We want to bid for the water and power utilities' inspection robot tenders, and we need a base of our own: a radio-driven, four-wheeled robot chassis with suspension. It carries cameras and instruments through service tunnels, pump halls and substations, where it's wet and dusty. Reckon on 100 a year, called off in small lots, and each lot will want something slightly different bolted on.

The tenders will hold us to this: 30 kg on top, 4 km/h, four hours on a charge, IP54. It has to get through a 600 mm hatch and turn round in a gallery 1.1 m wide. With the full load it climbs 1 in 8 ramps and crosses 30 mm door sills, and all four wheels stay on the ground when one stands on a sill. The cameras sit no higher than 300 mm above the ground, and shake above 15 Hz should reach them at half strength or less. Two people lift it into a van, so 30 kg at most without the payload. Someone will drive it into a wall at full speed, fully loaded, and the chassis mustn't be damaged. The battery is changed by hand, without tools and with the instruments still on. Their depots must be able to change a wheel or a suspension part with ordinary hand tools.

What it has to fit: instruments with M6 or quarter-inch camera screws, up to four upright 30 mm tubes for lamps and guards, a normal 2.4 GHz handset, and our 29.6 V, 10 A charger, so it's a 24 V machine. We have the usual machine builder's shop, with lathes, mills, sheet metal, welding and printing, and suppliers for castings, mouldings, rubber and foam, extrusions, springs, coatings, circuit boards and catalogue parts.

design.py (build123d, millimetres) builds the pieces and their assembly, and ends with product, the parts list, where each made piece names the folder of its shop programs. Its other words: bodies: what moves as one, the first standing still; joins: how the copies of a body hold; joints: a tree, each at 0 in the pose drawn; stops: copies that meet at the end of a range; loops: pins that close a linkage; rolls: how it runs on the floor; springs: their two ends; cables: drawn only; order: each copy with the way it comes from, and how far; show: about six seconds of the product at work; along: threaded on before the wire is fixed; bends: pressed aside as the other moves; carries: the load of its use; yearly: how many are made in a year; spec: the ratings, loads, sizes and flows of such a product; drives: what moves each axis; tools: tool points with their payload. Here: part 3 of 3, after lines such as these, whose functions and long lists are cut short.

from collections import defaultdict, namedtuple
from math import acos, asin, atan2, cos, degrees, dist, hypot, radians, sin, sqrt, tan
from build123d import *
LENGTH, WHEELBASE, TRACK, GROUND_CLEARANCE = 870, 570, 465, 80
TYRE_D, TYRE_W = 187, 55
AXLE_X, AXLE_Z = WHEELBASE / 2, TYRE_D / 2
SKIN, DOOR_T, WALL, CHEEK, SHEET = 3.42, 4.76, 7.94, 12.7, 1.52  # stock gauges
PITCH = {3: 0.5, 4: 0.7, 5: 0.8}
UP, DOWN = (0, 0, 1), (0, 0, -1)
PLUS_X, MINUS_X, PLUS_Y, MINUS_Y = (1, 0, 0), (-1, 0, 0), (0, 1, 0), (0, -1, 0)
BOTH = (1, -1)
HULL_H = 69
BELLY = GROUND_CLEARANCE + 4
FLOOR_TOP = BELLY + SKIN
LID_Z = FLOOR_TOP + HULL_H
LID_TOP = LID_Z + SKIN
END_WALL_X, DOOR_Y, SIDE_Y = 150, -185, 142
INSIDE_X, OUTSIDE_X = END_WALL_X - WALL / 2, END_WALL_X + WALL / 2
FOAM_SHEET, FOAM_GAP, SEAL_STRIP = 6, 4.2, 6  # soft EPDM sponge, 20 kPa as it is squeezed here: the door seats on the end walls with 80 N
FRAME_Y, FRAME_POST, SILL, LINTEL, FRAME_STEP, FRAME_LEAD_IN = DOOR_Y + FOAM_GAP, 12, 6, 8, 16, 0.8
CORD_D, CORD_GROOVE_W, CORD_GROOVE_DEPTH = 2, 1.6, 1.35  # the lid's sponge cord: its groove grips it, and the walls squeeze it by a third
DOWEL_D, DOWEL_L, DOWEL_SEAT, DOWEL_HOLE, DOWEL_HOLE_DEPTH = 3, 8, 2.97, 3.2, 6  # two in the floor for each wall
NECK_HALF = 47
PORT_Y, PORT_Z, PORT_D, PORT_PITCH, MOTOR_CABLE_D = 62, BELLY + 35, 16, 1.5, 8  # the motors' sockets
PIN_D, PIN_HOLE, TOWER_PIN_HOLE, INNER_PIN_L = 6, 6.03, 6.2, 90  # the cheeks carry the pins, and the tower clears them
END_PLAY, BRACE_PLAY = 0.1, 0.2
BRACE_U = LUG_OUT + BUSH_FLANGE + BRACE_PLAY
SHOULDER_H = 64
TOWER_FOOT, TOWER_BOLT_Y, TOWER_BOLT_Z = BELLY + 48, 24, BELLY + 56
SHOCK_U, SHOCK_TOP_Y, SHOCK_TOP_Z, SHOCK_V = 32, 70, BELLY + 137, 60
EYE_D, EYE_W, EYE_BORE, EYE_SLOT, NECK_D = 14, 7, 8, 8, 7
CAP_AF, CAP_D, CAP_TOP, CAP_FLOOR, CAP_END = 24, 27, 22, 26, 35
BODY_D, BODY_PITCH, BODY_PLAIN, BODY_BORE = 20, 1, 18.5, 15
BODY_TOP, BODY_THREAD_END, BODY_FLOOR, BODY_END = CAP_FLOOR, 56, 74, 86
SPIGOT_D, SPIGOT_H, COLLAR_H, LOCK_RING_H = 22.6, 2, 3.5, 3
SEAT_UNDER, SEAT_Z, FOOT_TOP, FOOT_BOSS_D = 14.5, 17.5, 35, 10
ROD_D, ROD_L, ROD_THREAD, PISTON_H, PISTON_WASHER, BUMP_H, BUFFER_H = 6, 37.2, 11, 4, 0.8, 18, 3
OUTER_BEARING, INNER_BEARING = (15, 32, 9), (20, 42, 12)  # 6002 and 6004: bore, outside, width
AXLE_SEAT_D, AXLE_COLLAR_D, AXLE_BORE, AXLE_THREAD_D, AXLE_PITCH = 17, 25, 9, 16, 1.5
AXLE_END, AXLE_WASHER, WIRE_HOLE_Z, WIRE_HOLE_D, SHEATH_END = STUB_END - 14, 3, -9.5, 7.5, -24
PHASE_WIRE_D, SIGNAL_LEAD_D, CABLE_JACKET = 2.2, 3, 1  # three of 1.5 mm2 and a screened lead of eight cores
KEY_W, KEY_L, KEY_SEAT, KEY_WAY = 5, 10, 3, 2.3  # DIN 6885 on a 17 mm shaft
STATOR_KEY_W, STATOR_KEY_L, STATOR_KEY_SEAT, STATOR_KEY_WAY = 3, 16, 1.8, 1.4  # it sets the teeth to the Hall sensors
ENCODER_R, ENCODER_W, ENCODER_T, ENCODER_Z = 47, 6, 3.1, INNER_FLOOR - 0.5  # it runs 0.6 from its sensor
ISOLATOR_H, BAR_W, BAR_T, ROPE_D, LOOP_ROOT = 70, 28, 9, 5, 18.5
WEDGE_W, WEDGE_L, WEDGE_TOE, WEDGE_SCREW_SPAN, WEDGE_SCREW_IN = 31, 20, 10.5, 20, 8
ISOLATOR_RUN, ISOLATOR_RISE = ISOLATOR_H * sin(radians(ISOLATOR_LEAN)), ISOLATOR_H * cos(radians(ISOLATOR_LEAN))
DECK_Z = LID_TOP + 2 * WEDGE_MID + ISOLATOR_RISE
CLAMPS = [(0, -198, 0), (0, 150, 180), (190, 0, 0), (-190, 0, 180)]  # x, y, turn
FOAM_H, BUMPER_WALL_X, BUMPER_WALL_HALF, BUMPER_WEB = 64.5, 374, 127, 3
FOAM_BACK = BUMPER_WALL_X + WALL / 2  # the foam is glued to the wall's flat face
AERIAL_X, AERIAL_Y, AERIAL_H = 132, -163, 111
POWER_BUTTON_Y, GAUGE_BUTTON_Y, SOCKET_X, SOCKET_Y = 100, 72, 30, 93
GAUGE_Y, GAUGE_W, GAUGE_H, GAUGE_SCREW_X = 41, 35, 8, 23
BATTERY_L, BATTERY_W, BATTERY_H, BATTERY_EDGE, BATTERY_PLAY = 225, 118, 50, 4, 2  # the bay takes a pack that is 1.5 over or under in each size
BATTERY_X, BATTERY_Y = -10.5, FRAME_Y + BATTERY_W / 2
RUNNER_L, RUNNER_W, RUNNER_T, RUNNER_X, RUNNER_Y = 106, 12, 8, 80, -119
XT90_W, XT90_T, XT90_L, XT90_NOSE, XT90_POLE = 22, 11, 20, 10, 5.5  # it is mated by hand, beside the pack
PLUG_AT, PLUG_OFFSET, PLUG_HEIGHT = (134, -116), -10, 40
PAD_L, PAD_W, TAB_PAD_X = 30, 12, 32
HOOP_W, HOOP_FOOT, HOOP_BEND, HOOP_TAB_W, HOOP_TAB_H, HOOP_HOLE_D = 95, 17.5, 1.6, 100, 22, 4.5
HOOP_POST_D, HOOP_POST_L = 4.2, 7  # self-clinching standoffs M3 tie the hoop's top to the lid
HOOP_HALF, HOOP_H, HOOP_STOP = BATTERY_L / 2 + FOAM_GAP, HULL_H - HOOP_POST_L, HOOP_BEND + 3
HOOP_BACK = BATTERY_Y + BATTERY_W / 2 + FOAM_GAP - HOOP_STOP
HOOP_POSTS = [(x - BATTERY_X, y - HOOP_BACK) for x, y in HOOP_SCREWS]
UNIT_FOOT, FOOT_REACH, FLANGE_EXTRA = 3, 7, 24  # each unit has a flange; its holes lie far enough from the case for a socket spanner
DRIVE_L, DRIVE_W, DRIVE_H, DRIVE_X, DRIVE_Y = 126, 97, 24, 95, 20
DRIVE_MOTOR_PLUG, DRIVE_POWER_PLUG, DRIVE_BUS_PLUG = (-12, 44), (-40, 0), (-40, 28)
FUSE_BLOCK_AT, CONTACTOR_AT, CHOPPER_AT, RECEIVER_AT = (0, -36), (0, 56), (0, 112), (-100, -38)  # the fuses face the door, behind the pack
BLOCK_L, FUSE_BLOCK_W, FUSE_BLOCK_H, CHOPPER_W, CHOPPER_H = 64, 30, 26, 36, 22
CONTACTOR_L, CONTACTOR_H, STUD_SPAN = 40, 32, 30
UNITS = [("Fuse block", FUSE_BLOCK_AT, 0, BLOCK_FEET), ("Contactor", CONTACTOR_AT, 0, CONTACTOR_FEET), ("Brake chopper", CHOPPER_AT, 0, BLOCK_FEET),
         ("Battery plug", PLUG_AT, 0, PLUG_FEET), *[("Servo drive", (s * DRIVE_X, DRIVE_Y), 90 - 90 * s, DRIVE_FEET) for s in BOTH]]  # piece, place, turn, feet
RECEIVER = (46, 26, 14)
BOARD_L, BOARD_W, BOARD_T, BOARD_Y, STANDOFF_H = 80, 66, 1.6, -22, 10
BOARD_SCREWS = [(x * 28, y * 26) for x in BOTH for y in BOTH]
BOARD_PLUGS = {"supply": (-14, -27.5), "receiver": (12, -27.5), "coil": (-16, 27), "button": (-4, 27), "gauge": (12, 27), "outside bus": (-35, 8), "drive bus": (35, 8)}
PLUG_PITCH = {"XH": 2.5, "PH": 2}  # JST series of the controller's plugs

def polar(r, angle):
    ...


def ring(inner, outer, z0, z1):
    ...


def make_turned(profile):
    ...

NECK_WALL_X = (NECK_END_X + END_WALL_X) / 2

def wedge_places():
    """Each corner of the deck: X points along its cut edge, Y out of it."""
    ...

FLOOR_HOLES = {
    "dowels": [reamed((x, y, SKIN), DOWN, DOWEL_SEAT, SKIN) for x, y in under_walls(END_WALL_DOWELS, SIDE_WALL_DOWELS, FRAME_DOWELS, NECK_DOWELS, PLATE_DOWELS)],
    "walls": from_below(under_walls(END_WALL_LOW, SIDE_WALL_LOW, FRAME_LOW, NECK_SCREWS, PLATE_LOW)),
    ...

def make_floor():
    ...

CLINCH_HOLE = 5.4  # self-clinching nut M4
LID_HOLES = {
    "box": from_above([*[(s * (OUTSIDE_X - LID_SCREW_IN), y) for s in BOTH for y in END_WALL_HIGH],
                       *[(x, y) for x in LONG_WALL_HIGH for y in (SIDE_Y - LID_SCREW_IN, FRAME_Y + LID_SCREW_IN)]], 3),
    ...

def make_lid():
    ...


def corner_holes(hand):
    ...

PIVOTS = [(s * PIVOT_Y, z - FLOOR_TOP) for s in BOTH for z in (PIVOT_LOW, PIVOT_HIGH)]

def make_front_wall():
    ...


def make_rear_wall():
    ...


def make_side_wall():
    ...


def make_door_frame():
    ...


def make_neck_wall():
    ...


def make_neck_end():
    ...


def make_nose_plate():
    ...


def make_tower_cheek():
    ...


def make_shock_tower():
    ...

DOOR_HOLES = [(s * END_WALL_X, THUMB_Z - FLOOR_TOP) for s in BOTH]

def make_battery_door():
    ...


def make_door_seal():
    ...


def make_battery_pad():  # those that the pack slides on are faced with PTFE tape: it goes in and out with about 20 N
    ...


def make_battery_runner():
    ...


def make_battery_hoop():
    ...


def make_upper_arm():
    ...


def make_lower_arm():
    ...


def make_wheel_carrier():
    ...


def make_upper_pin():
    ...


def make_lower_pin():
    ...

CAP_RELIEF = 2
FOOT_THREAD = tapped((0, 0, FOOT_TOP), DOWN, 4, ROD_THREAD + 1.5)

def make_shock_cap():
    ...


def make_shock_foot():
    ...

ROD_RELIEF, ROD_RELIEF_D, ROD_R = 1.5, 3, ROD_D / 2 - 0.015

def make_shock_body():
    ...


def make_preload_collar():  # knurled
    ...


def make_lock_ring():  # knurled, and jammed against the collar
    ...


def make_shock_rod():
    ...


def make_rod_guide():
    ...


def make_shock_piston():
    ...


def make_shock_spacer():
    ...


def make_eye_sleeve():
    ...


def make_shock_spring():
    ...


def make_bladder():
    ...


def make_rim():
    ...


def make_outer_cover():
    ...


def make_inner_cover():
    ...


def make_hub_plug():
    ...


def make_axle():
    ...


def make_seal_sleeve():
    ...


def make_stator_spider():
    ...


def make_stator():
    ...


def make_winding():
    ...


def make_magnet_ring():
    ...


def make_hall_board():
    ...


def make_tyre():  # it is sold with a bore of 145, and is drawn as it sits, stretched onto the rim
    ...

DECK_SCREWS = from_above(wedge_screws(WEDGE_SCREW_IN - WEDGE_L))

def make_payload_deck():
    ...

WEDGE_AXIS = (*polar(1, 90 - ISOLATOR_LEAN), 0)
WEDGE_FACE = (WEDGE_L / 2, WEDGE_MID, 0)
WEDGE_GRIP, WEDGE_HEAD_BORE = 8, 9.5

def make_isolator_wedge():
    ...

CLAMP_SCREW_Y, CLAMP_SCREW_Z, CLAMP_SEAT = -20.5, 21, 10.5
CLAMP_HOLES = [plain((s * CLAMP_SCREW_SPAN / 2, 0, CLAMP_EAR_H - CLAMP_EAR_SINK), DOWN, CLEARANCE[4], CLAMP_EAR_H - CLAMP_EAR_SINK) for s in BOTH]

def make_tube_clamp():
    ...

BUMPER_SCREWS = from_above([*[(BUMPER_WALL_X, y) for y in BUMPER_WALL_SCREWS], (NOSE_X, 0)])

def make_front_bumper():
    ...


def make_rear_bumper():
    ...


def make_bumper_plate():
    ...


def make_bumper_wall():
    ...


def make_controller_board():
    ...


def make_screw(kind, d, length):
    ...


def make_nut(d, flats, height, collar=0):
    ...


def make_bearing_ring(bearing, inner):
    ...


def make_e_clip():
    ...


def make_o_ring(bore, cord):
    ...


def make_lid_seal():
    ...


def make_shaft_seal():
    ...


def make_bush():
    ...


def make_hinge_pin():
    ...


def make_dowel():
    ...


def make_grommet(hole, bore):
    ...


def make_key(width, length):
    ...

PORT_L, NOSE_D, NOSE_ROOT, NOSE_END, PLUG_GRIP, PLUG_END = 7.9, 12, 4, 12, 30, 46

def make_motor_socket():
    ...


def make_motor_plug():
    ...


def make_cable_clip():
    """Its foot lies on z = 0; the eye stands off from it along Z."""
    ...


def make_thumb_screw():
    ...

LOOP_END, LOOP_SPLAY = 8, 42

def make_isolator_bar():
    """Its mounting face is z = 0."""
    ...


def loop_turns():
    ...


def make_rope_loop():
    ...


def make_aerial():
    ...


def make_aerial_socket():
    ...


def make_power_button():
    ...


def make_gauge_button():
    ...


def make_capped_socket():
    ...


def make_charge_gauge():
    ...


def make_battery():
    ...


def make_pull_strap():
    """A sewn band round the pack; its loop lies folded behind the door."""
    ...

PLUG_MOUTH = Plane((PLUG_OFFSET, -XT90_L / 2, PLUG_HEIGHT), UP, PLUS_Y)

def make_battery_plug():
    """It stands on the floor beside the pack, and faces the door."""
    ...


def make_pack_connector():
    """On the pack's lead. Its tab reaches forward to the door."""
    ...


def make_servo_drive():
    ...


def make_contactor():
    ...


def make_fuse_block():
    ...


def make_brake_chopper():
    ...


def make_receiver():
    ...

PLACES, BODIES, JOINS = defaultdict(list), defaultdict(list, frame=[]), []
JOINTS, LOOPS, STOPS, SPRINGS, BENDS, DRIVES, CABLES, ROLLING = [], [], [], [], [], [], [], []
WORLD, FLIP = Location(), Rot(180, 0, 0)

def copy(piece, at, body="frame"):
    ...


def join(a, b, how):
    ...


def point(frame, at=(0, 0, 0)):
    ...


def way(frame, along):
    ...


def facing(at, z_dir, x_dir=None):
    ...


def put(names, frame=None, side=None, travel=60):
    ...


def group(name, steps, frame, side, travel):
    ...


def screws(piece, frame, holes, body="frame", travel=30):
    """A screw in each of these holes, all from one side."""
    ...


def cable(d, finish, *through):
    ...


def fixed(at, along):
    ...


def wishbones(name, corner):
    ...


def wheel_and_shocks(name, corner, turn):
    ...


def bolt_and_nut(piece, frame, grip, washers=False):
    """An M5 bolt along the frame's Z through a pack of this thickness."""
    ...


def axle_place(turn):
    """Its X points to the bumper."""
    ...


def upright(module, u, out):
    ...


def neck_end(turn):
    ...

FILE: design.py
def axle_module(end, turn, wheel_turns):
    """Tower and both corners of one axle, built as a unit. It slides along the floor until its pins stand in the neck end's sockets."""
    module = axle_place(turn)
    corners = {f"{end} {'left' if (turn + swing) % 360 == 0 else 'right'}": module * Rot(0, 0, swing) for swing in (0, 180)}
    steps = [put(copy("Shock tower", upright(module, -WALL / 2, 1))), *[put(copy("Tower cheek", upright(module, s * WALL / 2, s)), module, (s, 0, 0), 30) for s in BOTH]]
    for name, corner in corners.items():
        steps += wishbones(name, corner)
    steps.append(put([copy("Hinge pin", module * facing((-INNER_PIN_L / 2, y, z + FLOOR_TOP), PLUS_X)) for y, z in PIVOTS], module, PLUS_X, 100))
    for s in BOTH:  # the pins line the three plates up before the bolts clamp them
        steps += bolt_and_nut("Cap screw M5x40", module * facing((0, s * TOWER_BOLT_Y, TOWER_BOLT_Z), PLUS_X, UP), WALL + 2 * CHEEK)
    for (name, corner), wheel_turn, s in zip(corners.items(), wheel_turns, BOTH):
        steps += wheel_and_shocks(name, corner, wheel_turn)
        steps += bolt_and_nut("Cap screw M5x80", module * facing((0, s * SHOCK_TOP_Y, SHOCK_TOP_Z), PLUS_X), 2 * (SHOCK_U + END_PLAY) + EYE_W, washers=True)
        on = lambda body, at, along: (body, point(module, at), way(module, along))
        drive_y = DRIVE_Y * cos(radians(turn))
        cable(MOTOR_CABLE_D - 2 * CABLE_JACKET, "black rubber", on("frame", (DRIVE_X + DRIVE_MOTOR_PLUG[0] + 7 - AXLE_X, drive_y + s * DRIVE_MOTOR_PLUG[1], PORT_Z), PLUS_X),
              on("frame", (OUTSIDE_X - PORT_L - AXLE_X, s * PORT_Y, PORT_Z), PLUS_X))
        cable(MOTOR_CABLE_D, "black rubber", on("frame", (OUTSIDE_X + PLUG_GRIP - AXLE_X, s * PORT_Y, PORT_Z), PLUS_X),
              on("frame", (-26, s * PORT_Y, PORT_Z), PLUS_X), on(f"{name} lower arm", (0, s * 92, 113), (0, s, -0.15)),
              on(f"{name} carrier", (0, s * (TRACK / 2 + AXLE_END - 4), AXLE_Z), (0, s, 0)), on(f"{name} carrier", (0, s * (TRACK / 2 + SHEATH_END), AXLE_Z), (0, s, 0)))
    return [{"group": f"{end} axle", "steps": steps}, {"put": [f"@{end} axle"], "path": [way(module, move) for move in ((5, 0, 0), (4, 0, 8), (0, 0, 200))]},
            put(copy("Nose plate", upright(module, BRACE_U + WALL, -1)), module, PLUS_X, 20)]


def isolator(k, corner):
    """A wire rope isolator between its two wedges."""
    low = corner * facing((0, ISOLATOR_RUN, LID_TOP), MINUS_X, MINUS_Y)
    high = corner * facing((0, -WEDGE_L, DECK_Z), MINUS_X, PLUS_Y)
    face = facing(WEDGE_FACE, WEDGE_AXIS, UP)
    wedges = [copy("Isolator wedge", low), copy("Isolator wedge", high, "deck")]
    bars = [copy("Isolator bar", low * face), copy("Isolator bar", high * face, "deck")]
    loops = [copy("Rope loop", low * face * Rot(0, 0, turn)) for turn in loop_turns()]
    steps = [put([*bars, *loops])]
    for frame, wedge, body in zip((low, high), wedges, ("frame", "deck")):
        seat = frame * face * FLIP
        steps += [put(wedge, seat, UP, 30), put(copy("Cap screw M5x16", seat * Pos(0, 0, WEDGE_GRIP), body), seat, UP, 40)]
    for loop, turn in zip(loops, loop_turns()):
        ends = [point(low * face, (*polar(LOOP_END, turn), z)) for z in (BAR_T / 2, ISOLATOR_H - BAR_T / 2)]
        SPRINGS.append({"copy": loop, "from": ["frame", ends[0]], "to": ["deck", ends[1]]})
    return group(f"isolator {k}", steps, WORLD, UP, 60)


def sealed(step, plate):
    for name in step["put"]:
        join(name, plate, "glue")  # what pierces the sealed box is set in a sealant that stays soft; its thread, nut or screws hold it
    return step


def panel_part(piece, nut, x, y, turn=0):
    """The steps that fix it in the lid."""
    part = put(copy(piece, Pos(x, y, LID_TOP) * Rot(0, 0, turn)), WORLD, UP, 45)
    return [sealed(part, "Lid-1"), put(copy(nut, Pos(x, y, LID_Z) * FLIP), WORLD, DOWN, 45)]


def lid_unit():
    lid = Pos(0, 0, LID_Z)
    plate, nuts = copy("Lid", lid), [copy("Clinch nut", lid * facing(hole.at, DOWN)) for hole in LID_HOLES["clamps"]]
    steps = [put(plate), put(nuts, WORLD, DOWN, 10)]
    for nut in nuts:
        join(nut, plate, "press")
    for x, y, turn in CLAMPS:
        at = Pos(x, y, LID_TOP) * Rot(0, 0, turn)
        pinch = copy("Cap screw M4x20", at * facing((CLAMP_SEAT, CLAMP_SCREW_Y, CLAMP_SCREW_Z), PLUS_X))
        steps += [*group(f"clamp {x} {y}", [put(copy("Tube clamp", at)), put(pinch, at, PLUS_X, 40)], at, UP, 30), screws("Cap screw M4x16", at, CLAMP_HOLES)]
    for piece, cap, nut, y, rise in (("Power button", "Power button lens", "Panel nut M22", POWER_BUTTON_Y, 7), ("Gauge button", "Gauge button cap", "Panel nut M16", GAUGE_BUTTON_Y, 0)):
        steps += panel_part(piece, nut, 0, y)
        steps[-2]["put"].append(copy(cap, Pos(0, y, LID_TOP + rise)))
    for s, piece in zip(BOTH, ("CAN socket", "Charge socket")):
        steps += panel_part(piece, "Panel nut M12", s * SOCKET_X, SOCKET_Y, 90 - 90 * s) + panel_part("Aerial socket", "SMA nut", s * AERIAL_X, AERIAL_Y)
    steps += [sealed(put(copy("Charge gauge", Pos(0, GAUGE_Y, LID_Z)), WORLD, DOWN, 30), plate),
              sealed(put([copy("Button screw M3x8", Pos(s * GAUGE_SCREW_X, GAUGE_Y, LID_TOP)) for s in BOTH], WORLD, UP, 20), plate),
              put([copy("Standoff", Pos(x, BOARD_Y + y, LID_Z - STANDOFF_H)) for x, y in BOARD_SCREWS], WORLD, DOWN, 30),
              sealed(screws("Countersunk screw M3x8", lid, LID_HOLES["board"]), plate), put(copy("Controller board", BOARD_PLACE), WORLD, DOWN, 40),
              put([copy("Button screw M3x6", BOARD_PLACE * Pos(x, y, BOARD_T)) for x, y in BOARD_SCREWS], WORLD, DOWN, 30)]
    for k, corner in enumerate(wedge_places(), 1):
        steps += isolator(k, corner)
    receiver, cord = copy("Receiver", Pos(*RECEIVER_AT, LID_Z)), copy("Lid seal", lid * Pos(0, 0, CORD_GROOVE_DEPTH / 2))
    join(receiver, plate, "glue")  # on foam tape
    join(cord, plate, "glue")
    steps += [screws("Countersunk screw M4x12", lid, LID_HOLES["wedges"]), put([receiver, cord], WORLD, DOWN, 30)]
    return [*group("lid", steps, WORLD, UP, 140), screws("Countersunk screw M3x8", lid, LID_HOLES["box"], travel=14), screws("Countersunk screw M4x12", lid, LID_HOLES["necks"], travel=14),
            sealed(screws("Countersunk screw M3x8", lid, LID_HOLES["hoop"], travel=14), plate)]


def lock_nuts(holes, flange):
    return put([copy("Lock nut M4", Pos(*hole.at[:2], FLOOR_TOP + flange)) for hole in holes], WORLD, UP, 20)


def battery_hoop():
    place = Pos(BATTERY_X, HOOP_BACK, FLOOR_TOP)
    hoop, posts = copy("Battery hoop", place), [copy("Clinch standoff", place * Pos(x, y, HOOP_H)) for x, y in HOOP_POSTS]
    over = [copy("Battery pad", place * Pos(s * RUNNER_X, -HOOP_W / 2, HOOP_H - FOAM_SHEET) * Rot(0, 0, 90)) for s in BOTH]
    behind = [copy("Battery pad", place * facing((s * TAB_PAD_X, HOOP_STOP, HOOP_H - HOOP_TAB_H + 1 + PAD_W / 2), MINUS_Y, PLUS_X)) for s in BOTH]
    beside = [copy("Battery pad", place * facing((s * HOOP_HALF, -HOOP_W / 3, RUNNER_T + BATTERY_H / 2), (-s, 0, 0), PLUS_Y)) for s in BOTH]
    for parts, how in ((posts, "press"), (over + behind + beside, "glue")):
        for part in parts:
            join(part, hoop, how)
    steps = [put(hoop), put([*posts, *over], WORLD, DOWN, 70), put(behind, WORLD, MINUS_Y, 20), *[put(pad, WORLD, (-s, 0, 0), 20) for s, pad in zip(BOTH, beside)]]
    return [*group("battery hoop", steps, WORLD, UP, 80), lock_nuts(FLOOR_HOLES["hoop"], SHEET)]


def battery_and_door():
    pack, place = Pos(BATTERY_X, BATTERY_Y, FLOOR_TOP + RUNNER_T), facing((0, DOOR_Y, FLOOR_TOP), MINUS_Y, PLUS_X)
    battery, strap = copy("Battery", pack), copy("Pull strap", pack)
    connector = copy("Pack connector", Pos(*PLUG_AT, FLOOR_TOP) * PLUG_MOUTH.location)
    door, seal = copy("Battery door", place), copy("Door seal", place * Pos(0, 0, -FOAM_SHEET))
    for a, b in ((strap, battery), (seal, door)):
        join(a, b, "glue")
    join(connector, "Battery plug-1", "press")  # its sprung contacts; it is pulled off by hand
    return [*group("battery", [put(battery), put(strap, WORLD, MINUS_X, 130)], WORLD, MINUS_Y, 180), put(connector, WORLD, MINUS_Y, 80),
            *group("door", [put(door), put(seal, WORLD, PLUS_Y, 10)], WORLD, MINUS_Y, 80),
            put([copy("Thumb screw", place * Pos(x, y, DOOR_T)) for x, y in DOOR_HOLES], WORLD, MINUS_Y, 30)]


def hull():
    floor = Pos(0, 0, BELLY)
    base, studs = copy("Floor", floor), [copy("Clinch stud", floor * Pos(*hole.at)) for hole in (*FLOOR_HOLES["units"], *FLOOR_HOLES["hoop"])]
    dowels = [copy("Dowel", floor * Pos(*hole.at[:2])) for hole in FLOOR_HOLES["dowels"]]
    steps, walls, corner_screws, plugs = [put(base), put(studs, WORLD, DOWN, 20), put(dowels, WORLD, UP, 20)], [], [], []
    for pin in (*studs, *dowels):
        join(pin, base, "press")  # its end is painted over with sealant
    for s, piece in zip(BOTH, ("Front wall", "Rear wall")):
        place = facing((s * OUTSIDE_X, 0, FLOOR_TOP), (-s, 0, 0), (0, -s, 0))
        walls.append(copy(piece, place))
        ports = [facing((s * OUTSIDE_X, t * PORT_Y, PORT_Z), (s, 0, 0)) for t in BOTH]
        steps += group(piece.lower(), [put(walls[-1]), sealed(put([copy("Motor socket", at) for at in ports], WORLD, (s, 0, 0), 20), walls[-1])], WORLD, UP, 80)
        corner_screws.append(screws("Countersunk screw M3x16", place, corner_holes(-s)))
        plugs.append(put([copy("Motor plug", at) for at in ports], WORLD, (s, 0, 0), 12))
    walls += [copy("Side wall", facing((0, SIDE_Y, FLOOR_TOP), MINUS_Y, PLUS_X)), copy("Door frame", facing((0, FRAME_Y, FLOOR_TOP), PLUS_Y, MINUS_X))]
    for a, b in (*[(wall, base) for wall in walls], *[(end, long) for end in walls[:2] for long in walls[2:]]):
        join(a, b, "glue")  # the box's seams are bedded in sealant; the screws hold the walls
    steps += [put(walls[2:], WORLD, UP, 80), *corner_screws,
              put([copy("Neck wall", facing((s * NECK_WALL_X, t * NECK_HALF, FLOOR_TOP), (0, -t, 0), (t, 0, 0))) for s in BOTH for t in BOTH], WORLD, UP, 80),
              *neck_end(0), *neck_end(180), screws("Countersunk screw M4x12", floor, FLOOR_HOLES["walls"]), sealed(screws("Countersunk screw M3x8", floor, FLOOR_HOLES["sill"]), base),
              *axle_module("front", 0, (0, 334)), *axle_module("rear", 180, (72, 0)), screws("Countersunk screw M4x12", floor, FLOOR_HOLES["axles"]), *plugs]
    units = [copy(piece, Pos(*at, FLOOR_TOP) * Rot(0, 0, turn)) for piece, at, turn, _ in UNITS]
    runners = [copy("Battery runner", Pos(BATTERY_X + s * RUNNER_X, RUNNER_Y, FLOOR_TOP)) for s in BOTH]
    for runner in runners:
        join(runner, base, "glue")
    return [*steps, put(runners, WORLD, UP, 80), *battery_hoop(), put(units, WORLD, UP, 80), lock_nuts(FLOOR_HOLES["units"], UNIT_FOOT), *lid_unit(), *battery_and_door()]


def bumpers():
    ends = [Rot(0, 0, turn) * Pos(0, 0, FLOOR_TOP) for turn in (0, 180)]
    steps = []
    for end, piece in zip(ends, ("Front bumper", "Rear bumper")):
        wall = copy("Bumper wall", end * facing((FOAM_BACK, 0, 0), MINUS_X, MINUS_Y))
        foam = copy(piece, end * Pos(0, 0, (SHOULDER_H - FOAM_H) / 2))
        join(foam, wall, "glue")
        steps += group(piece.lower(), [put(wall), put(foam, end, PLUS_X, 40)], WORLD, UP, 80)
    steps.append(screws("Countersunk screw M4x12", Pos(0, 0, BELLY), FLOOR_HOLES["bumpers"]))
    for end in ends:
        plate = end * Pos(0, 0, SHOULDER_H)
        steps += [put(copy("Bumper plate", plate), end, PLUS_X, 140),
                  screws("Countersunk screw M4x12", plate, BUMPER_SCREWS)]
    return steps


def deck():
    place = Pos(0, 0, DECK_Z)
    # The ropes hold the deck, and give in all six freedoms without a hard stop; only the upright one is listed
    JOINTS.append({"name": "deck float", "type": "slide", "on": "frame", "moves": "deck", "at": [0, 0, DECK_Z], "axis": list(UP), "range": [-15, 3]})
    return [put(copy("Payload deck", place, "deck"), WORLD, UP, 30), screws("Countersunk screw M4x12", place, DECK_SCREWS, "deck"),
            put([copy("Aerial", Pos(s * AERIAL_X, AERIAL_Y, LID_TOP)) for s in BOTH], WORLD, UP, 20)]


BOARD_PLACE = Pos(0, BOARD_Y, LID_Z - STANDOFF_H) * Rot(0, 180, 0)
ORDER = [*hull(), *bumpers(), *deck()]

# ---------------------------------------------------------------- wiring inside the hull
LOOP_H, SOCKET_FOOT = 44, HULL_H + SKIN - 16


def low(x, y, height):
    return x, y, FLOOR_TOP + height


def under_lid(x, y, depth):
    return x, y, LID_Z - depth


def board_plug(name, pin=0):
    x, y = BOARD_PLUGS[name]
    return point(BOARD_PLACE, (x + pin, y, BOARD_T)), UP


def wire(d, colour, *stops):
    cable(d, f"{colour} plastic", *[fixed(*stop) for stop in stops])


def power_wiring():
    """On the floor: 10 mm2 from the battery to the contactor, 6 mm2 to each drive, 2.5 mm2 to the chopper."""
    block_front, block_back = (FUSE_BLOCK_AT[1] + s * FUSE_BLOCK_W / 2 for s in (-1, 1))
    plug_x, plug_y, chopper_y = PLUG_AT[0] + PLUG_OFFSET, PLUG_AT[1], CHOPPER_AT[1] - CHOPPER_W / 2
    relay_x, relay_y, relay_h = STUD_SPAN / 2, CONTACTOR_AT[1], CONTACTOR_H + 1
    drive_x, drive_h = DRIVE_X + DRIVE_POWER_PLUG[0] - 7, DRIVE_H + 8
    for s, colour, h in zip(BOTH, ("red", "black"), (20, 13)):
        pole = PLUG_HEIGHT + s * XT90_POLE
        wire(5.8, colour, (low(BATTERY_X + BATTERY_L / 2, FRAME_Y + 12, pole), PLUS_X), (low(plug_x, plug_y - 1.5 * XT90_L, pole), PLUS_Y))
        wire(5.8, colour, (low(plug_x, plug_y + XT90_L / 2, pole), PLUS_Y), (low(plug_x, -74, h + 8), (0, 1, -0.5)), (low(96, block_front + 4, h), MINUS_X),
             (low(BLOCK_L / 2, block_front + 4, h), MINUS_X))
        wire(4.5, "black", (low(s * 20, block_back, 16), PLUS_Y), (low(s * drive_x, DRIVE_Y - 6, drive_h), (s, 0, 0)))
    wire(5.8, "red", (low(0, block_back, 18), PLUS_Y), (low(relay_x - 6, 30, 28), (0.25, 1, 0.3)), (low(relay_x, relay_y - 4, relay_h), (0.2, 1, 0)))
    wire(3.2, "red", (low(-relay_x, relay_y + 4, relay_h), PLUS_Y), (low(-relay_x, 72, 31), (0, 1, -0.5)), (low(-relay_x, chopper_y, 16), (0, 1, -0.3)))
    wire(3.2, "black", (low(-28, block_back, 8), PLUS_Y), (low(-38, 36, 12), PLUS_Y), (low(-38, 64, 12), PLUS_Y), (low(-25, chopper_y, 12), PLUS_Y))
    wire(4.5, "red", (low(3 - relay_x, relay_y - 3, relay_h), (1, -1, 0.3)), (low(16, 31, 37), (1, -0.45, 0)), (low(drive_x, DRIVE_Y + 6, drive_h), PLUS_X))
    wire(4.5, "red", (low(-relay_x - 1, relay_y - 4, relay_h), (-0.3, -1, 0)), (low(-drive_x, DRIVE_Y + 6, drive_h), MINUS_X))
    bus_x, bus_y, bus_h = DRIVE_X + DRIVE_BUS_PLUG[0], DRIVE_Y + DRIVE_BUS_PLUG[1], DRIVE_H + 8
    wire(2.5, "violet", (low(-bus_x, bus_y, bus_h), UP), *[(low(s * (bus_x - 12), bus_y, LOOP_H), PLUS_X) for s in (-1, 1)], (low(bus_x, bus_y, bus_h), DOWN))


def service_loops():
    """From the floor to the lid, each by a loop over a drive, so that the lid can be lifted by a hand's breadth and unplugged."""
    block_y, relay_y = FUSE_BLOCK_AT[1] + 10, CONTACTOR_AT[1] + 11
    supply_y, coil_y = BOARD_Y + BOARD_PLUGS["supply"][1], BOARD_Y + BOARD_PLUGS["coil"][1]
    for pin, colour in ((1.25, "red"), (-1.25, "black")):
        h = LOOP_H + pin
        wire(1.6, colour, (low(26 - pin, block_y, FUSE_BLOCK_H), UP), (low(44, block_y, h), PLUS_X), (low(104, block_y, h), PLUS_X), (low(116, (block_y + supply_y) / 2, h), MINUS_Y),
             (low(104, supply_y, h), MINUS_X), (low(27, supply_y, h), MINUS_X), board_plug("supply", -pin))
        wire(1.2, "yellow", (low(4 - pin, relay_y, CONTACTOR_H - 6), UP), (low(22, relay_y, h), PLUS_X), (low(88, relay_y, h), PLUS_X), (low(118, 36, h), MINUS_Y), (low(88, coil_y, h), MINUS_X),
             (low(29, coil_y, h), MINUS_X), board_plug("coil", -pin - 1.25))
        h = LOOP_H + 1.2 * pin
        wire(2.6, colour, (low(-26 + 1.2 * pin, block_y, FUSE_BLOCK_H), UP), (low(-44, block_y, h), MINUS_X), (low(-115, block_y, h), MINUS_X), (low(-139, -2, h), PLUS_Y),
             (low(-139, 66, h), PLUS_Y), (low(-112, SOCKET_Y, h), PLUS_X), (low(-44, SOCKET_Y, h), PLUS_X), (low(-SOCKET_X - 1.2 * pin, SOCKET_Y, SOCKET_FOOT), UP))
    h, power_x = LOOP_H - 2.5, DRIVE_X + DRIVE_POWER_PLUG[0]  # the pre-charge lead, to the drives' side of the contactor
    wire(1.2, "orange", (low(power_x + 7, DRIVE_Y + 6, DRIVE_H + 10), PLUS_X), (low(96, DRIVE_Y + 6, h), PLUS_X), (low(106, 15, h), MINUS_Y), (low(96, coil_y, h), MINUS_X),
         (low(29, coil_y, h), MINUS_X), board_plug("coil", 2.5))
    bus_x, bus_y = DRIVE_X + DRIVE_BUS_PLUG[0], DRIVE_Y - DRIVE_BUS_PLUG[1]
    wire(2.5, "violet", (low(-bus_x, bus_y, DRIVE_H + 8), UP), (low(-bus_x - 12, bus_y, LOOP_H), MINUS_X), (low(-110, bus_y, LOOP_H), MINUS_X), (low(-130, 12, LOOP_H), PLUS_Y),
         (low(-110, 32, LOOP_H), PLUS_X), (low(-66, 32, LOOP_H), PLUS_X), (low(-35, 0, LOOP_H), MINUS_Y), board_plug("drive bus"))


def lid_wiring():
    """It comes off with the lid."""
    power_foot, gauge_foot = 32 - SKIN, 22 - SKIN
    for pin in (-PLUG_PITCH["PH"] / 2, PLUG_PITCH["PH"] / 2):
        wire(1.2, "green", (under_lid(4 + pin, POWER_BUTTON_Y - 3, power_foot), DOWN), (under_lid(5 + pin, POWER_BUTTON_Y - 9, power_foot + 6), (0.3, -1, 0)),
             (under_lid(14 + pin, GAUGE_BUTTON_Y, 17), MINUS_Y), (under_lid(4 + pin, 36, 17), MINUS_Y), (under_lid(4 + pin, 14, 21), MINUS_Y), board_plug("button", -pin))
    wire(1.2, "red", (under_lid(-3, GAUGE_BUTTON_Y + 3, gauge_foot), DOWN), (under_lid(-7, GAUGE_BUTTON_Y - 3, 26), (-0.6, -1, 0)), (under_lid(-11, 48, 19), MINUS_Y), (under_lid(-11, 14, 21), MINUS_Y),
         board_plug("gauge", -1.25))
    wire(1.2, "red", (under_lid(0, GAUGE_BUTTON_Y - 3, gauge_foot), DOWN), (under_lid(-1, GAUGE_BUTTON_Y - 9, 24), (-0.1, -1, 0.1)), (under_lid(-4, 49, 16), (0, -1, 0.3)), (under_lid(-4, GAUGE_Y, 8), UP))
    wire(1.2, "black", (under_lid(-18, GAUGE_Y, 8), DOWN), (under_lid(-15, 26, 21), MINUS_Y), (under_lid(-13.5, 14, 21), MINUS_Y), board_plug("gauge", 1.25))
    wire(2.5, "violet", (low(SOCKET_X, SOCKET_Y, SOCKET_FOOT), DOWN), (under_lid(SOCKET_X + 10, SOCKET_Y - 3, 22), (1, -0.5, 0)), (under_lid(58, 64, 14), MINUS_Y), (under_lid(62, 10, 14), MINUS_Y),
         (under_lid(46, -14, 22), MINUS_X), board_plug("outside bus"))
    x, y = RECEIVER_AT
    radio_y = BOARD_Y + BOARD_PLUGS["receiver"][1]
    wire(2.5, "grey", (under_lid(x + RECEIVER[0] / 2, y - 6, 7), PLUS_X), (under_lid(-38, radio_y, 23), PLUS_X), (under_lid(-24, radio_y, 23), PLUS_X), board_plug("receiver"))
    to_aerial = lambda s: [(under_lid(s * 136, -76, 8), MINUS_Y), (under_lid(s * AERIAL_X, AERIAL_Y + 5, 13.5), MINUS_Y), (under_lid(s * AERIAL_X, AERIAL_Y, 12 - SKIN), UP)]
    wire(1.2, "grey", (under_lid(x - 12, y - RECEIVER[1] / 2, 5), MINUS_Y), *to_aerial(-1))
    wire(1.2, "grey", (under_lid(x + 12, y - RECEIVER[1] / 2, 3), MINUS_Y), *[(under_lid(along, -59, 3), PLUS_X) for along in (x + 20, 119)], *to_aerial(1))


power_wiring()
service_loops()
lid_wiring()

if __name__ == "__main__":
    def copies(piece, shape):
        return [at * shape for at in PLACES[piece]]

    assembly = Compound(children=[
        *copies("Floor", make_floor()),  # Floor
        *copies("Lid", make_lid()),  # Lid
        *copies("Front wall", make_front_wall()),  # Front wall
        *copies("Rear wall", make_rear_wall()),  # Rear wall
        *copies("Side wall", make_side_wall()),  # Side wall
        *copies("Neck wall", make_neck_wall()),  # Neck wall
        *copies("Door frame", make_door_frame()),  # Door frame
        *copies("Battery door", make_battery_door()),  # Battery door
        *copies("Door seal", make_door_seal()),  # Door seal
        *copies("Battery pad", make_battery_pad()),  # Battery pad
        *copies("Battery runner", make_battery_runner()),  # Battery runner
        *copies("Battery hoop", make_battery_hoop()),  # Battery hoop
        *copies("Neck end", make_neck_end()),  # Neck end
        *copies("Nose plate", make_nose_plate()),  # Nose plate
        *copies("Tower cheek", make_tower_cheek()),  # Tower cheek
        *copies("Shock tower", make_shock_tower()),  # Shock tower
        *copies("Upper arm", make_upper_arm()),  # Upper arm
        *copies("Lower arm", make_lower_arm()),  # Lower arm
        *copies("Wheel carrier", make_wheel_carrier()),  # Wheel carrier
        *copies("Upper pin", make_upper_pin()),  # Upper pin
        *copies("Lower pin", make_lower_pin()),  # Lower pin
        *copies("Shock body", make_shock_body()),  # Shock body
        *copies("Shock cap", make_shock_cap()),  # Shock cap
        *copies("Preload collar", make_preload_collar()),  # Preload collar
        *copies("Lock ring", make_lock_ring()),  # Lock ring
        *copies("Rod guide", make_rod_guide()),  # Rod guide
        *copies("Shock rod", make_shock_rod()),  # Shock rod
        *copies("Shock piston", make_shock_piston()),  # Shock piston
        *copies("Shock foot", make_shock_foot()),  # Shock foot
        *copies("Shock spring", make_shock_spring()),  # Shock spring
        *copies("Shock spacer", make_shock_spacer()),  # Shock spacer
        *copies("Eye sleeve", make_eye_sleeve()),  # Eye sleeve
        *copies("Rim", make_rim()),  # Rim
        *copies("Outer cover", make_outer_cover()),  # Outer cover
        *copies("Inner cover", make_inner_cover()),  # Inner cover
        *copies("Hub plug", make_hub_plug()),  # Hub plug
        *copies("Axle", make_axle()),  # Axle
        *copies("Seal sleeve", make_seal_sleeve()),  # Seal sleeve
        *copies("Stator spider", make_stator_spider()),  # Stator spider
        *copies("Hall board", make_hall_board()),  # Hall board
        *copies("Payload deck", make_payload_deck()),  # Payload deck
        *copies("Isolator wedge", make_isolator_wedge()),  # Isolator wedge
        *copies("Tube clamp", make_tube_clamp()),  # Tube clamp
        *copies("Front bumper", make_front_bumper()),  # Front bumper
        *copies("Rear bumper", make_rear_bumper()),  # Rear bumper
        *copies("Bumper plate", make_bumper_plate()),  # Bumper plate
        *copies("Bumper wall", make_bumper_wall()),  # Bumper wall
        *copies("Controller board", make_controller_board()),  # Controller board
        *copies("Tyre", make_tyre()),  # Tyre
        *copies("Stator", make_stator()),  # Stator
        *copies("Winding", make_winding()),  # Winding
        *copies("Magnet ring", make_magnet_ring()),  # Magnet ring
        *copies("Lid seal", make_lid_seal()),  # Lid seal
        *copies("Shaft seal", make_shaft_seal()),  # Shaft seal
        *copies("Key", make_key(KEY_W, KEY_L)),  # Key
        *copies("Stator key", make_key(STATOR_KEY_W, STATOR_KEY_L)),  # Stator key
        *copies("Bladder", make_bladder()),  # Bladder
        *copies("Isolator bar", make_isolator_bar()),  # Isolator bar
        *copies("Rope loop", make_rope_loop()),  # Rope loop
        *copies("Aerial", make_aerial()),  # Aerial
        *copies("Aerial socket", make_aerial_socket()),  # Aerial socket
        *copies("Power button", make_power_button()),  # Power button
        *copies("Gauge button", make_gauge_button()),  # Gauge button
        *copies("Charge gauge", make_charge_gauge()),  # Charge gauge
        *copies("Battery", make_battery()),  # Battery
        *copies("Battery plug", make_battery_plug()),  # Battery plug
        *copies("Pack connector", make_pack_connector()),  # Pack connector
        *copies("Pull strap", make_pull_strap()),  # Pull strap
        *copies("Servo drive", make_servo_drive()),  # Servo drive
        *copies("Contactor", make_contactor()),  # Contactor
        *copies("Receiver", make_receiver()),  # Receiver
        *copies("Cable clip", make_cable_clip()),  # Cable clip
        *copies("Thumb screw", make_thumb_screw()),  # Thumb screw
        *copies("Charge socket", make_capped_socket()),  # Charge socket
        *copies("CAN socket", make_capped_socket()),  # CAN socket
        *copies("Brake chopper", make_brake_chopper()),  # Brake chopper
        *copies("Fuse block", make_fuse_block()),  # Fuse block
        *copies("Motor socket", make_motor_socket()),  # Motor socket
        *copies("Motor plug", make_motor_plug()),  # Motor plug
        *copies("Power button lens", make_turned(ring(0, 20, 0, 4.3))),  # Power button lens
        *copies("Gauge button cap", make_turned(ring(0, 12, 0, 3))),  # Gauge button cap
        *copies("Encoder ring", make_turned(ring(2 * ENCODER_R - ENCODER_W, 2 * ENCODER_R + ENCODER_W, 0, ENCODER_T))),  # Encoder ring
        *copies("Bearing 6002 inner ring", make_bearing_ring(OUTER_BEARING, True)),  # Bearing 6002 inner ring
        *copies("Bearing 6002 outer ring", make_bearing_ring(OUTER_BEARING, False)),  # Bearing 6002 outer ring
        *copies("Bearing 6004 inner ring", make_bearing_ring(INNER_BEARING, True)),  # Bearing 6004 inner ring
        *copies("Bearing 6004 outer ring", make_bearing_ring(INNER_BEARING, False)),  # Bearing 6004 outer ring
        *copies("Pivot bush", make_bush()),  # Pivot bush
        *copies("Eye bush", make_turned(ring(PIN_D + 0.04, EYE_BORE + 0.05, -3, 3))),  # Eye bush
        *copies("Lead bush", make_grommet(WIRE_HOLE_D, 6.4)),  # Lead bush
        *copies("Cable bush", make_grommet(AXLE_BORE, MOTOR_CABLE_D)),  # Cable bush
        *copies("Dowel", make_dowel()),  # Dowel
        *copies("Hinge pin", make_hinge_pin()),  # Hinge pin
        *copies("E-clip", make_e_clip()),  # E-clip
        *copies("Rod seal", make_o_ring(ROD_D, 2)),  # Rod seal
        *copies("Bump stop", make_turned(ring(FOOT_BOSS_D - 0.3, 15, 0, BUMP_H))),  # Bump stop
        *copies("Rebound buffer", make_turned(ring(ROD_D - 0.2, 10, 0, BUFFER_H))),  # Rebound buffer
        *copies("Axle nut", make_nut(AXLE_THREAD_D, 24, 8)),  # Axle nut
        *copies("Axle washer", make_turned(ring(17, 30, 0, AXLE_WASHER))),  # Axle washer
        *copies("Washer M5", make_turned(ring(5.3, 10, 0, 1))),  # Washer M5
        *copies("Lock nut M5", make_nut(5, 8, 4.7, 1.5)),  # Lock nut M5
        *copies("Washer M4", make_turned(ring(4.3, 9, 0, PISTON_WASHER))),  # Washer M4
        *copies("Lock nut M4", make_nut(4, 7, 3.2, 1.8)),  # Lock nut M4
        *copies("Clinch stud", make_turned([(0, 0), (2, 0), (2, 11.5), (1.55, 12), (0, 12)])),  # Clinch stud
        *copies("Clinch nut", make_turned([(2, -0.9), (CLINCH_HOLE / 2, -0.9), (CLINCH_HOLE / 2, 0), (3.95, 0), (3.95, 2), (2, 2)])),  # Clinch nut
        *copies("Clinch standoff", make_turned(ring(3, HOOP_POST_D, 0, HOOP_POST_L))),  # Clinch standoff
        *copies("Standoff", make_nut(3, 5.5, STANDOFF_H)),  # Standoff
        *copies("Panel nut M22", make_nut(22, 25, 3)),  # Panel nut M22
        *copies("Panel nut M16", make_nut(16, 19, 3)),  # Panel nut M16
        *copies("Panel nut M12", make_nut(12, 15, 2.5)),  # Panel nut M12
        *copies("SMA nut", make_nut(6.35, 8, 2)),  # SMA nut
        *copies("Countersunk screw M4x12", make_screw("sunk", 4, 12)),  # Countersunk screw M4x12
        *copies("Countersunk screw M3x8", make_screw("sunk", 3, 8)),  # Countersunk screw M3x8
        *copies("Countersunk screw M3x12", make_screw("sunk", 3, 12)),  # Countersunk screw M3x12
        *copies("Countersunk screw M3x16", make_screw("sunk", 3, 16)),  # Countersunk screw M3x16
        *copies("Cap screw M4x16", make_screw("cap", 4, 16)),  # Cap screw M4x16
        *copies("Cap screw M4x20", make_screw("cap", 4, 20)),  # Cap screw M4x20
        *copies("Cap screw M4x25", make_screw("cap", 4, 25)),  # Cap screw M4x25
        *copies("Cap screw M5x16", make_screw("cap", 5, 16)),  # Cap screw M5x16
        *copies("Cap screw M5x40", make_screw("cap", 5, 40)),  # Cap screw M5x40
        *copies("Cap screw M5x80", make_screw("cap", 5, 80)),  # Cap screw M5x80
        *copies("Button screw M3x6", make_screw("button", 3, 6)),  # Button screw M3x6
        *copies("Button screw M3x8", make_screw("button", 3, 8)),  # Button screw M3x8
        *copies("Button screw M4x8", make_screw("button", 4, 8)),  # Button screw M4x8
    ])

ALUMINIUM, BLACK = "aluminium 6061-T6", "black anodised"


def made(name, material=ALUMINIUM, finish=BLACK, **more):
    return {name: {"folder": name.lower().replace(" ", "_"), "material": material, "finish": finish, **more}}


def bought(name, sold_as, finish=None, material=None, grams=None, **more):
    given = {"finish": finish, "material": material, "grams": grams}
    return {name: {"bought": sold_as, **{key: value for key, value in given.items() if value}, **more}}


def thread(male, d, pitch, z0, z1, x=0, y=0):
    return {"male": male, "d": d, "pitch": pitch, "from": [x, y, z0], "to": [x, y, z1]}


SMA_D, SMA_PITCH = 6.35, 0.706  # 1/4-36 UNS
MOTOR_KIT = "frameless outer-rotor motor kit 24 V 12 A 288 W, stator 122 x 24 with 27 slots, keyway and 10k thermistor, rotor ring with 30 magnets"
ISOLATOR = "compact wire rope isolator, 5 mm 7x7 stainless rope, 70 high, M5"  # leaning as it does, each takes a quarter of the payload, 74 N, in about 6 mm
POWER_BUTTON = "latching push button switch 22 mm, 24 V 5 A, IP65"
GAUGE_BUTTON = "momentary push button switch 16 mm, 24 V 2 A, IP65"
BLACK_STEEL, A2 = "blackened steel", "stainless steel 304"
PIECES = [
    *[made(name) for name in ("Floor", "Lid", "Front wall", "Rear wall", "Side wall", "Neck wall", "Door frame", "Battery door", "Neck end", "Nose plate", "Tower cheek",
                              "Shock tower", "Upper arm", "Lower arm", "Wheel carrier", "Rim", "Outer cover", "Inner cover", "Payload deck", "Isolator wedge",
                              "Tube clamp", "Bumper plate", "Bumper wall")],
    made("Shock body", threads=[thread(True, BODY_D, BODY_PITCH, -BODY_TOP, -BODY_THREAD_END)]),
    made("Shock cap", threads=[thread(False, BODY_D, BODY_PITCH, -CAP_END, -CAP_FLOOR - CAP_RELIEF)]),
    made("Preload collar", threads=[thread(False, BODY_D, BODY_PITCH, -SPIGOT_H, COLLAR_H)]),
    made("Lock ring", threads=[thread(False, BODY_D, BODY_PITCH, 0, LOCK_RING_H)]), made("Shock spacer", "aluminium 7075-T6"),
    made("Shock foot", threads=[thread(False, 4, PITCH[4], FOOT_TOP, FOOT_TOP - FOOT_THREAD.tap_depth)]),
    made("Shock rod", "stainless steel 303", "stainless steel", threads=[thread(True, 4, PITCH[4], -ROD_RELIEF, -ROD_THREAD), thread(True, 4, PITCH[4], ROD_L + ROD_RELIEF, ROD_L + ROD_THREAD)]),
    *[made(name, "stainless steel 303", "stainless steel") for name in ("Upper pin", "Lower pin", "Eye sleeve", "Seal sleeve")],
    made("Rod guide", "phosphor bronze", "bronze"), made("Shock piston", "acetal (POM)", "white plastic"),
    made("Shock spring", "spring steel", "black paint"), made("Axle", "alloy steel 42CrMo4", "zinc steel"),
    made("Hub plug", finish="aluminium"), made("Stator spider", finish="aluminium"), made("Battery hoop", "aluminium 5052-H32", "aluminium"),
    made("Battery runner", "ABS", "black plastic"), *[made(name, "foam", "black rubber") for name in ("Door seal", "Battery pad")],
    *[made(name, "foam", "#2e2e2e rubber") for name in ("Front bumper", "Rear bumper")],
    *[made(name, "FR4", "green plastic") for name in ("Hall board", "Controller board")],
    # Bought units are drawn by their outlines, flanges and terminals
    bought("Tyre", "airless scooter tyre 187 x 55 for a rim of 149", "black rubber", "rubber NR", 520),
    bought("Stator", MOTOR_KIT, "steel", "electrical steel M270-35A", 708), bought("Winding", MOTOR_KIT, "copper", "copper", 400),
    bought("Magnet ring", MOTOR_KIT, "nickel", "steel", 449),
    bought("Encoder ring", "magnetic encoder ring 100 x 88 x 3.1, 74 pole pairs", "brown plastic", "ferrite", 19),
    bought("Shaft seal", "shaft seal DIN 3760 25x35x5", "black rubber", "rubber NBR", 4), bought("Key", "parallel key DIN 6885 A 5x5x10", "steel", "steel C45"),
    bought("Stator key", "parallel key DIN 6885 A 3x3x16", "steel", "steel C45"), bought("Dowel", f"ISO2338 {DOWEL_D}x{DOWEL_L}", "stainless steel", A2),
    *[bought(f"Bearing {size} {which} ring", f"BEARING {size}") for size in ("6002", "6004") for which in ("inner", "outer")],
    bought("Pivot bush", "flanged polymer plain bearing 6x8x10", "dark grey plastic", "acetal (POM)"), bought("Eye bush", "polymer plain bearing 6x8x6", "dark grey plastic", "acetal (POM)"),
    bought("Hinge pin", f"hardened and ground stainless shaft {PIN_D} f7 x {INNER_PIN_L}", "stainless steel", "stainless steel 420"), bought("E-clip", "DIN6799 5"),
    bought("Lid seal", "EPDM sponge cord 2 mm, spliced to a ring", "black rubber", "foam"),
    bought("Lead bush", "rubber sleeve grommet 6.4 x 7.5 x 5", "black rubber", "silicone"), bought("Cable bush", "rubber sleeve grommet 8 x 9 x 5", "black rubber", "silicone"),
    bought("Rebound buffer", "rubber buffer ring 6x10x3", "black rubber", "rubber NBR"),
    bought("Rod seal", "ORING 6x2"), bought("Bladder", "shock absorber bladder 15 mm", "black rubber", "rubber NBR"), bought("Bump stop", "shock absorber bump stop 10x15x18", "black rubber", "rubber NBR"),
    bought("Isolator bar", ISOLATOR, "dark grey paint", ALUMINIUM, threads=[thread(False, 5, PITCH[5], 0, BAR_T)]),
    bought("Rope loop", ISOLATOR, "stainless steel", "stainless steel 304", 12),
    bought("Aerial", "2.4 GHz rubber aerial, SMA", "black plastic", "TPE", 10, threads=[thread(False, SMA_D, SMA_PITCH, 2, 7.5)]),
    bought("Aerial socket", "SMA bulkhead socket", "gold", "brass C360", threads=[thread(True, SMA_D, SMA_PITCH, 2, 7.5), thread(True, SMA_D, SMA_PITCH, 0, -8)]),
    bought("SMA nut", "SMA bulkhead nut 1/4-36", "gold", "brass C360", threads=[thread(False, SMA_D, SMA_PITCH, 0, 2)]),
    bought("Power button", POWER_BUTTON, "stainless steel", "stainless steel 304", 38, threads=[thread(True, 22, 1, 0, -16)]), bought("Power button lens", POWER_BUTTON, "#1f8a50 plastic", "PC", 2),
    bought("Gauge button", GAUGE_BUTTON, "stainless steel", "stainless steel 304", 12, threads=[thread(True, 16, 1, 0, -12)]),
    bought("Gauge button cap", GAUGE_BUTTON, "stainless steel", "stainless steel 304"),
    bought("Charge socket", "2-pole panel socket M12 with rubber cap and a keyed plug at its back, 30 V 10 A", "black plastic", "PA6", 12, threads=[thread(True, 12, 1, 0, -10)]),
    bought("CAN socket", "4-pole panel socket M12 with rubber cap", "black plastic", "PA6", 12, threads=[thread(True, 12, 1, 0, -10)]),
    *[bought(f"Panel nut M{d}", f"panel nut M{d}x1", "nickel", "brass C360", threads=[thread(False, d, 1, 0, height)]) for d, height in ((22, 3), (16, 3), (12, 2.5))],
    bought("Charge gauge", "LED bar charge display 24 V", "light grey plastic", "PC", 8, threads=[thread(False, 3, PITCH[3], 0, -6.5, s * GAUGE_SCREW_X) for s in BOTH]),
    bought("Battery", "lithium-ion battery pack 7S4P 24 V 20 Ah with 60 A protection board and thermistor", "blue plastic", "PVC", 2500),
    bought("Battery plug", "XT90 plug 90 A on a mounting foot", "yellow plastic", "PA6", 25), bought("Pack connector", "XT90 cable socket 90 A with pull tab", "yellow plastic", "PA6", 12),
    bought("Pull strap", "polyester webbing strap 25 mm with a sewn loop", "black plastic", "fabric", 8),
    bought("Servo drive", "dual-channel hub motor servo drive 24 V, 2 x 15 A, 30 A peak, with adjustable current limit, thermistor inputs and CAN", "dark grey paint", ALUMINIUM, 380),
    bought("Fuse block", "blade fuse block 100 A with return bar, fuses of 60 A, 15 A and 3 A", "black plastic", "PA6", 100),
    bought("Brake chopper", "brake chopper 24 V with 100 W resistor, set to 30 V", "aluminium", ALUMINIUM, 120),
    bought("Contactor", "DC contactor relay 80 A, coil 24 V 2 W", "black plastic", "PA6", 80),
    bought("Receiver", "2.4 GHz radio receiver 5 V, SBUS, two aerial leads", "black plastic", "ABS", 15),
    bought("Motor socket", "keyed panel socket M16, IP67, 3 x 20 A and 8 signal contacts", "black plastic", "PA6", 14,
           threads=[thread(True, PORT_D, PORT_PITCH, 0, -PORT_L), thread(True, NOSE_D, 1, NOSE_ROOT, NOSE_END)]),
    bought("Motor plug", "keyed cable plug 14 mm with coupling nut and strain relief, IP67, 3 x 20 A and 8 signal contacts", "black plastic", "PA6", 14, threads=[thread(False, NOSE_D, 1, NOSE_ROOT, NOSE_END)]),
    bought("Cable clip", "nylon stand-off cable clip 8 mm", "black plastic", "PA6"),
    bought("Thumb screw", "knurled thumb screw M4x12 with a nylon locking patch", BLACK_STEEL, "stainless steel 303", threads=[thread(True, 4, PITCH[4], 0, -12)]),
    bought("Standoff", "hexagon spacer M3 x 10, female both ends", "brass", "brass C360", threads=[thread(False, 3, PITCH[3], 0, STANDOFF_H)]),
    # Screws without a lock nut are set with medium threadlocker, as are the shocks' rods in their feet
    bought("Axle nut", "ISO4035 M16x1.5"), bought("Axle washer", "ISO7089 M16"), bought("Clinch nut", "CLINCH M4"), bought("Clinch stud", "STUD M4x12"),
    bought("Clinch standoff", f"STANDOFF M3x{HOOP_POST_L}"),
    *[part for size in ("M4", "M5") for part in (bought(f"Washer {size}", f"ISO7089 {size}"), bought(f"Lock nut {size}", f"ISO10511 {size}"))],
    *[bought(f"Cap screw {size}", f"ISO4762 {size}", "stainless steel", A2) for size in ("M5x16", "M5x80")],
    *[bought(f"Countersunk screw {size}", f"ISO10642 {size}", BLACK_STEEL, A2) for size in ("M4x12", "M3x8", "M3x12", "M3x16")],
    *[bought(f"Cap screw {size}", f"ISO4762 {size}", BLACK_STEEL, A2) for size in ("M4x16", "M4x20", "M4x25", "M5x40")],
    *[bought(f"Button screw {size}", f"ISO7380 {size}", BLACK_STEEL, A2) for size in ("M3x6", "M3x8", "M4x8")],
]
CORNERS = [f"{end} {side}" for end in ("front", "rear") for side in ("left", "right")]


def bounce(*angles):
    return {f"{corner} suspension": angle for corner, angle in zip(CORNERS, angles)}


product = {
    "name": "Four-wheel suspension robot chassis",
    "yearly": 100,
    "pieces": {name: entry for piece in PIECES for name, entry in piece.items()},
    "bodies": dict(BODIES),
    "joins": JOINS,
    "joints": JOINTS,
    "loops": LOOPS,
    "stops": STOPS,
    "springs": SPRINGS,
    "bends": BENDS,
    "drives": DRIVES,
    "rolls": {"along": [1, 0, 0], "wheels": ROLLING},
    "tools": [{"on": "Payload deck-1", "at": [0, 0, DECK_Z + SKIN], "payload_kg": 30}],
    "carries": [{"on": ["Payload deck-1"], "newtons": 294}],
    # Rails
    #   24 V, 48 A at most, 60 A fused: battery -> XT90 pair -> main fuse -> contactor -> both servo drives and the brake chopper; return by the fuse block's bar
    #     each of the four channels is set to the motor's 12 A, which gives the 13 N m peak; the chopper burns what a full pack can't take back
    #   24 V, 0.5 A (1.8 A while it pre-charges), 3 A fused: main fuse -> fuse block -> controller -> step-down converter, contactor coil and pre-charge
    #   5 V and 3.3 V, 0.3 A: made on the controller, for its chips and the receiver; the drives give 5 V to the Hall boards
    #   29.6 V from the maker's charger, 10 A, 15 A fused: charge socket -> fuse block -> main fuse -> battery, whose protection board ends the charge at 4.2 V a cell
    # Loads and inputs
    #   each hub motor, with its Hall sensors, encoder and thermistor: a lead from its drive's channel to a socket in the end wall; then its own plug and cable, by a clip and the hollow axle
    #     the drive lowers the current from 100 C in the winding
    #   start: the controller charges the drives through 22 ohms and measures their voltage before it closes the contactor; a voltage that is there already means a welded contact, and it won't drive
    #   power button: the controller brakes to a stand, and a second later its own supply and the contactor drop out, whatever the program does; a low pack stops it in the same way
    #   contactor coil: the controller's switching transistor; CAN socket, rear drive and on to the front drive: the controller's CAN transceiver
    #   receiver: the controller's serial input, and a coaxial lead to each aerial; charge gauge: the controller's fused input, through the gauge's button
    "cables": CABLES,
    "order": ORDER,
    "show": [{"move": {"roll": 400}, "seconds": 2},
             {"move": {"roll": 550, **bounce(12, 12, 0, 0), "deck float": -10}, "seconds": 1},
             {"move": {"roll": 700, **bounce(0, 0, 12, 12), "deck float": 2}, "seconds": 1},
             {"move": {"roll": 0, **bounce(0, 0, 0, 0), "deck float": 0}, "seconds": 2}],
    "spec": {"size": [LENGTH, TRACK + TYRE_W, None], "grams": 26700, "volts": 24, "ip": 54, "run_hours": 4,
             "loads": [{"joint": "front left wheel", "newton_metres": 13}, {"on": "Front bumper-1", "newtons": 1400, "way": list(MINUS_X)}]},  # peak torque; a wall met at full speed, loaded
}
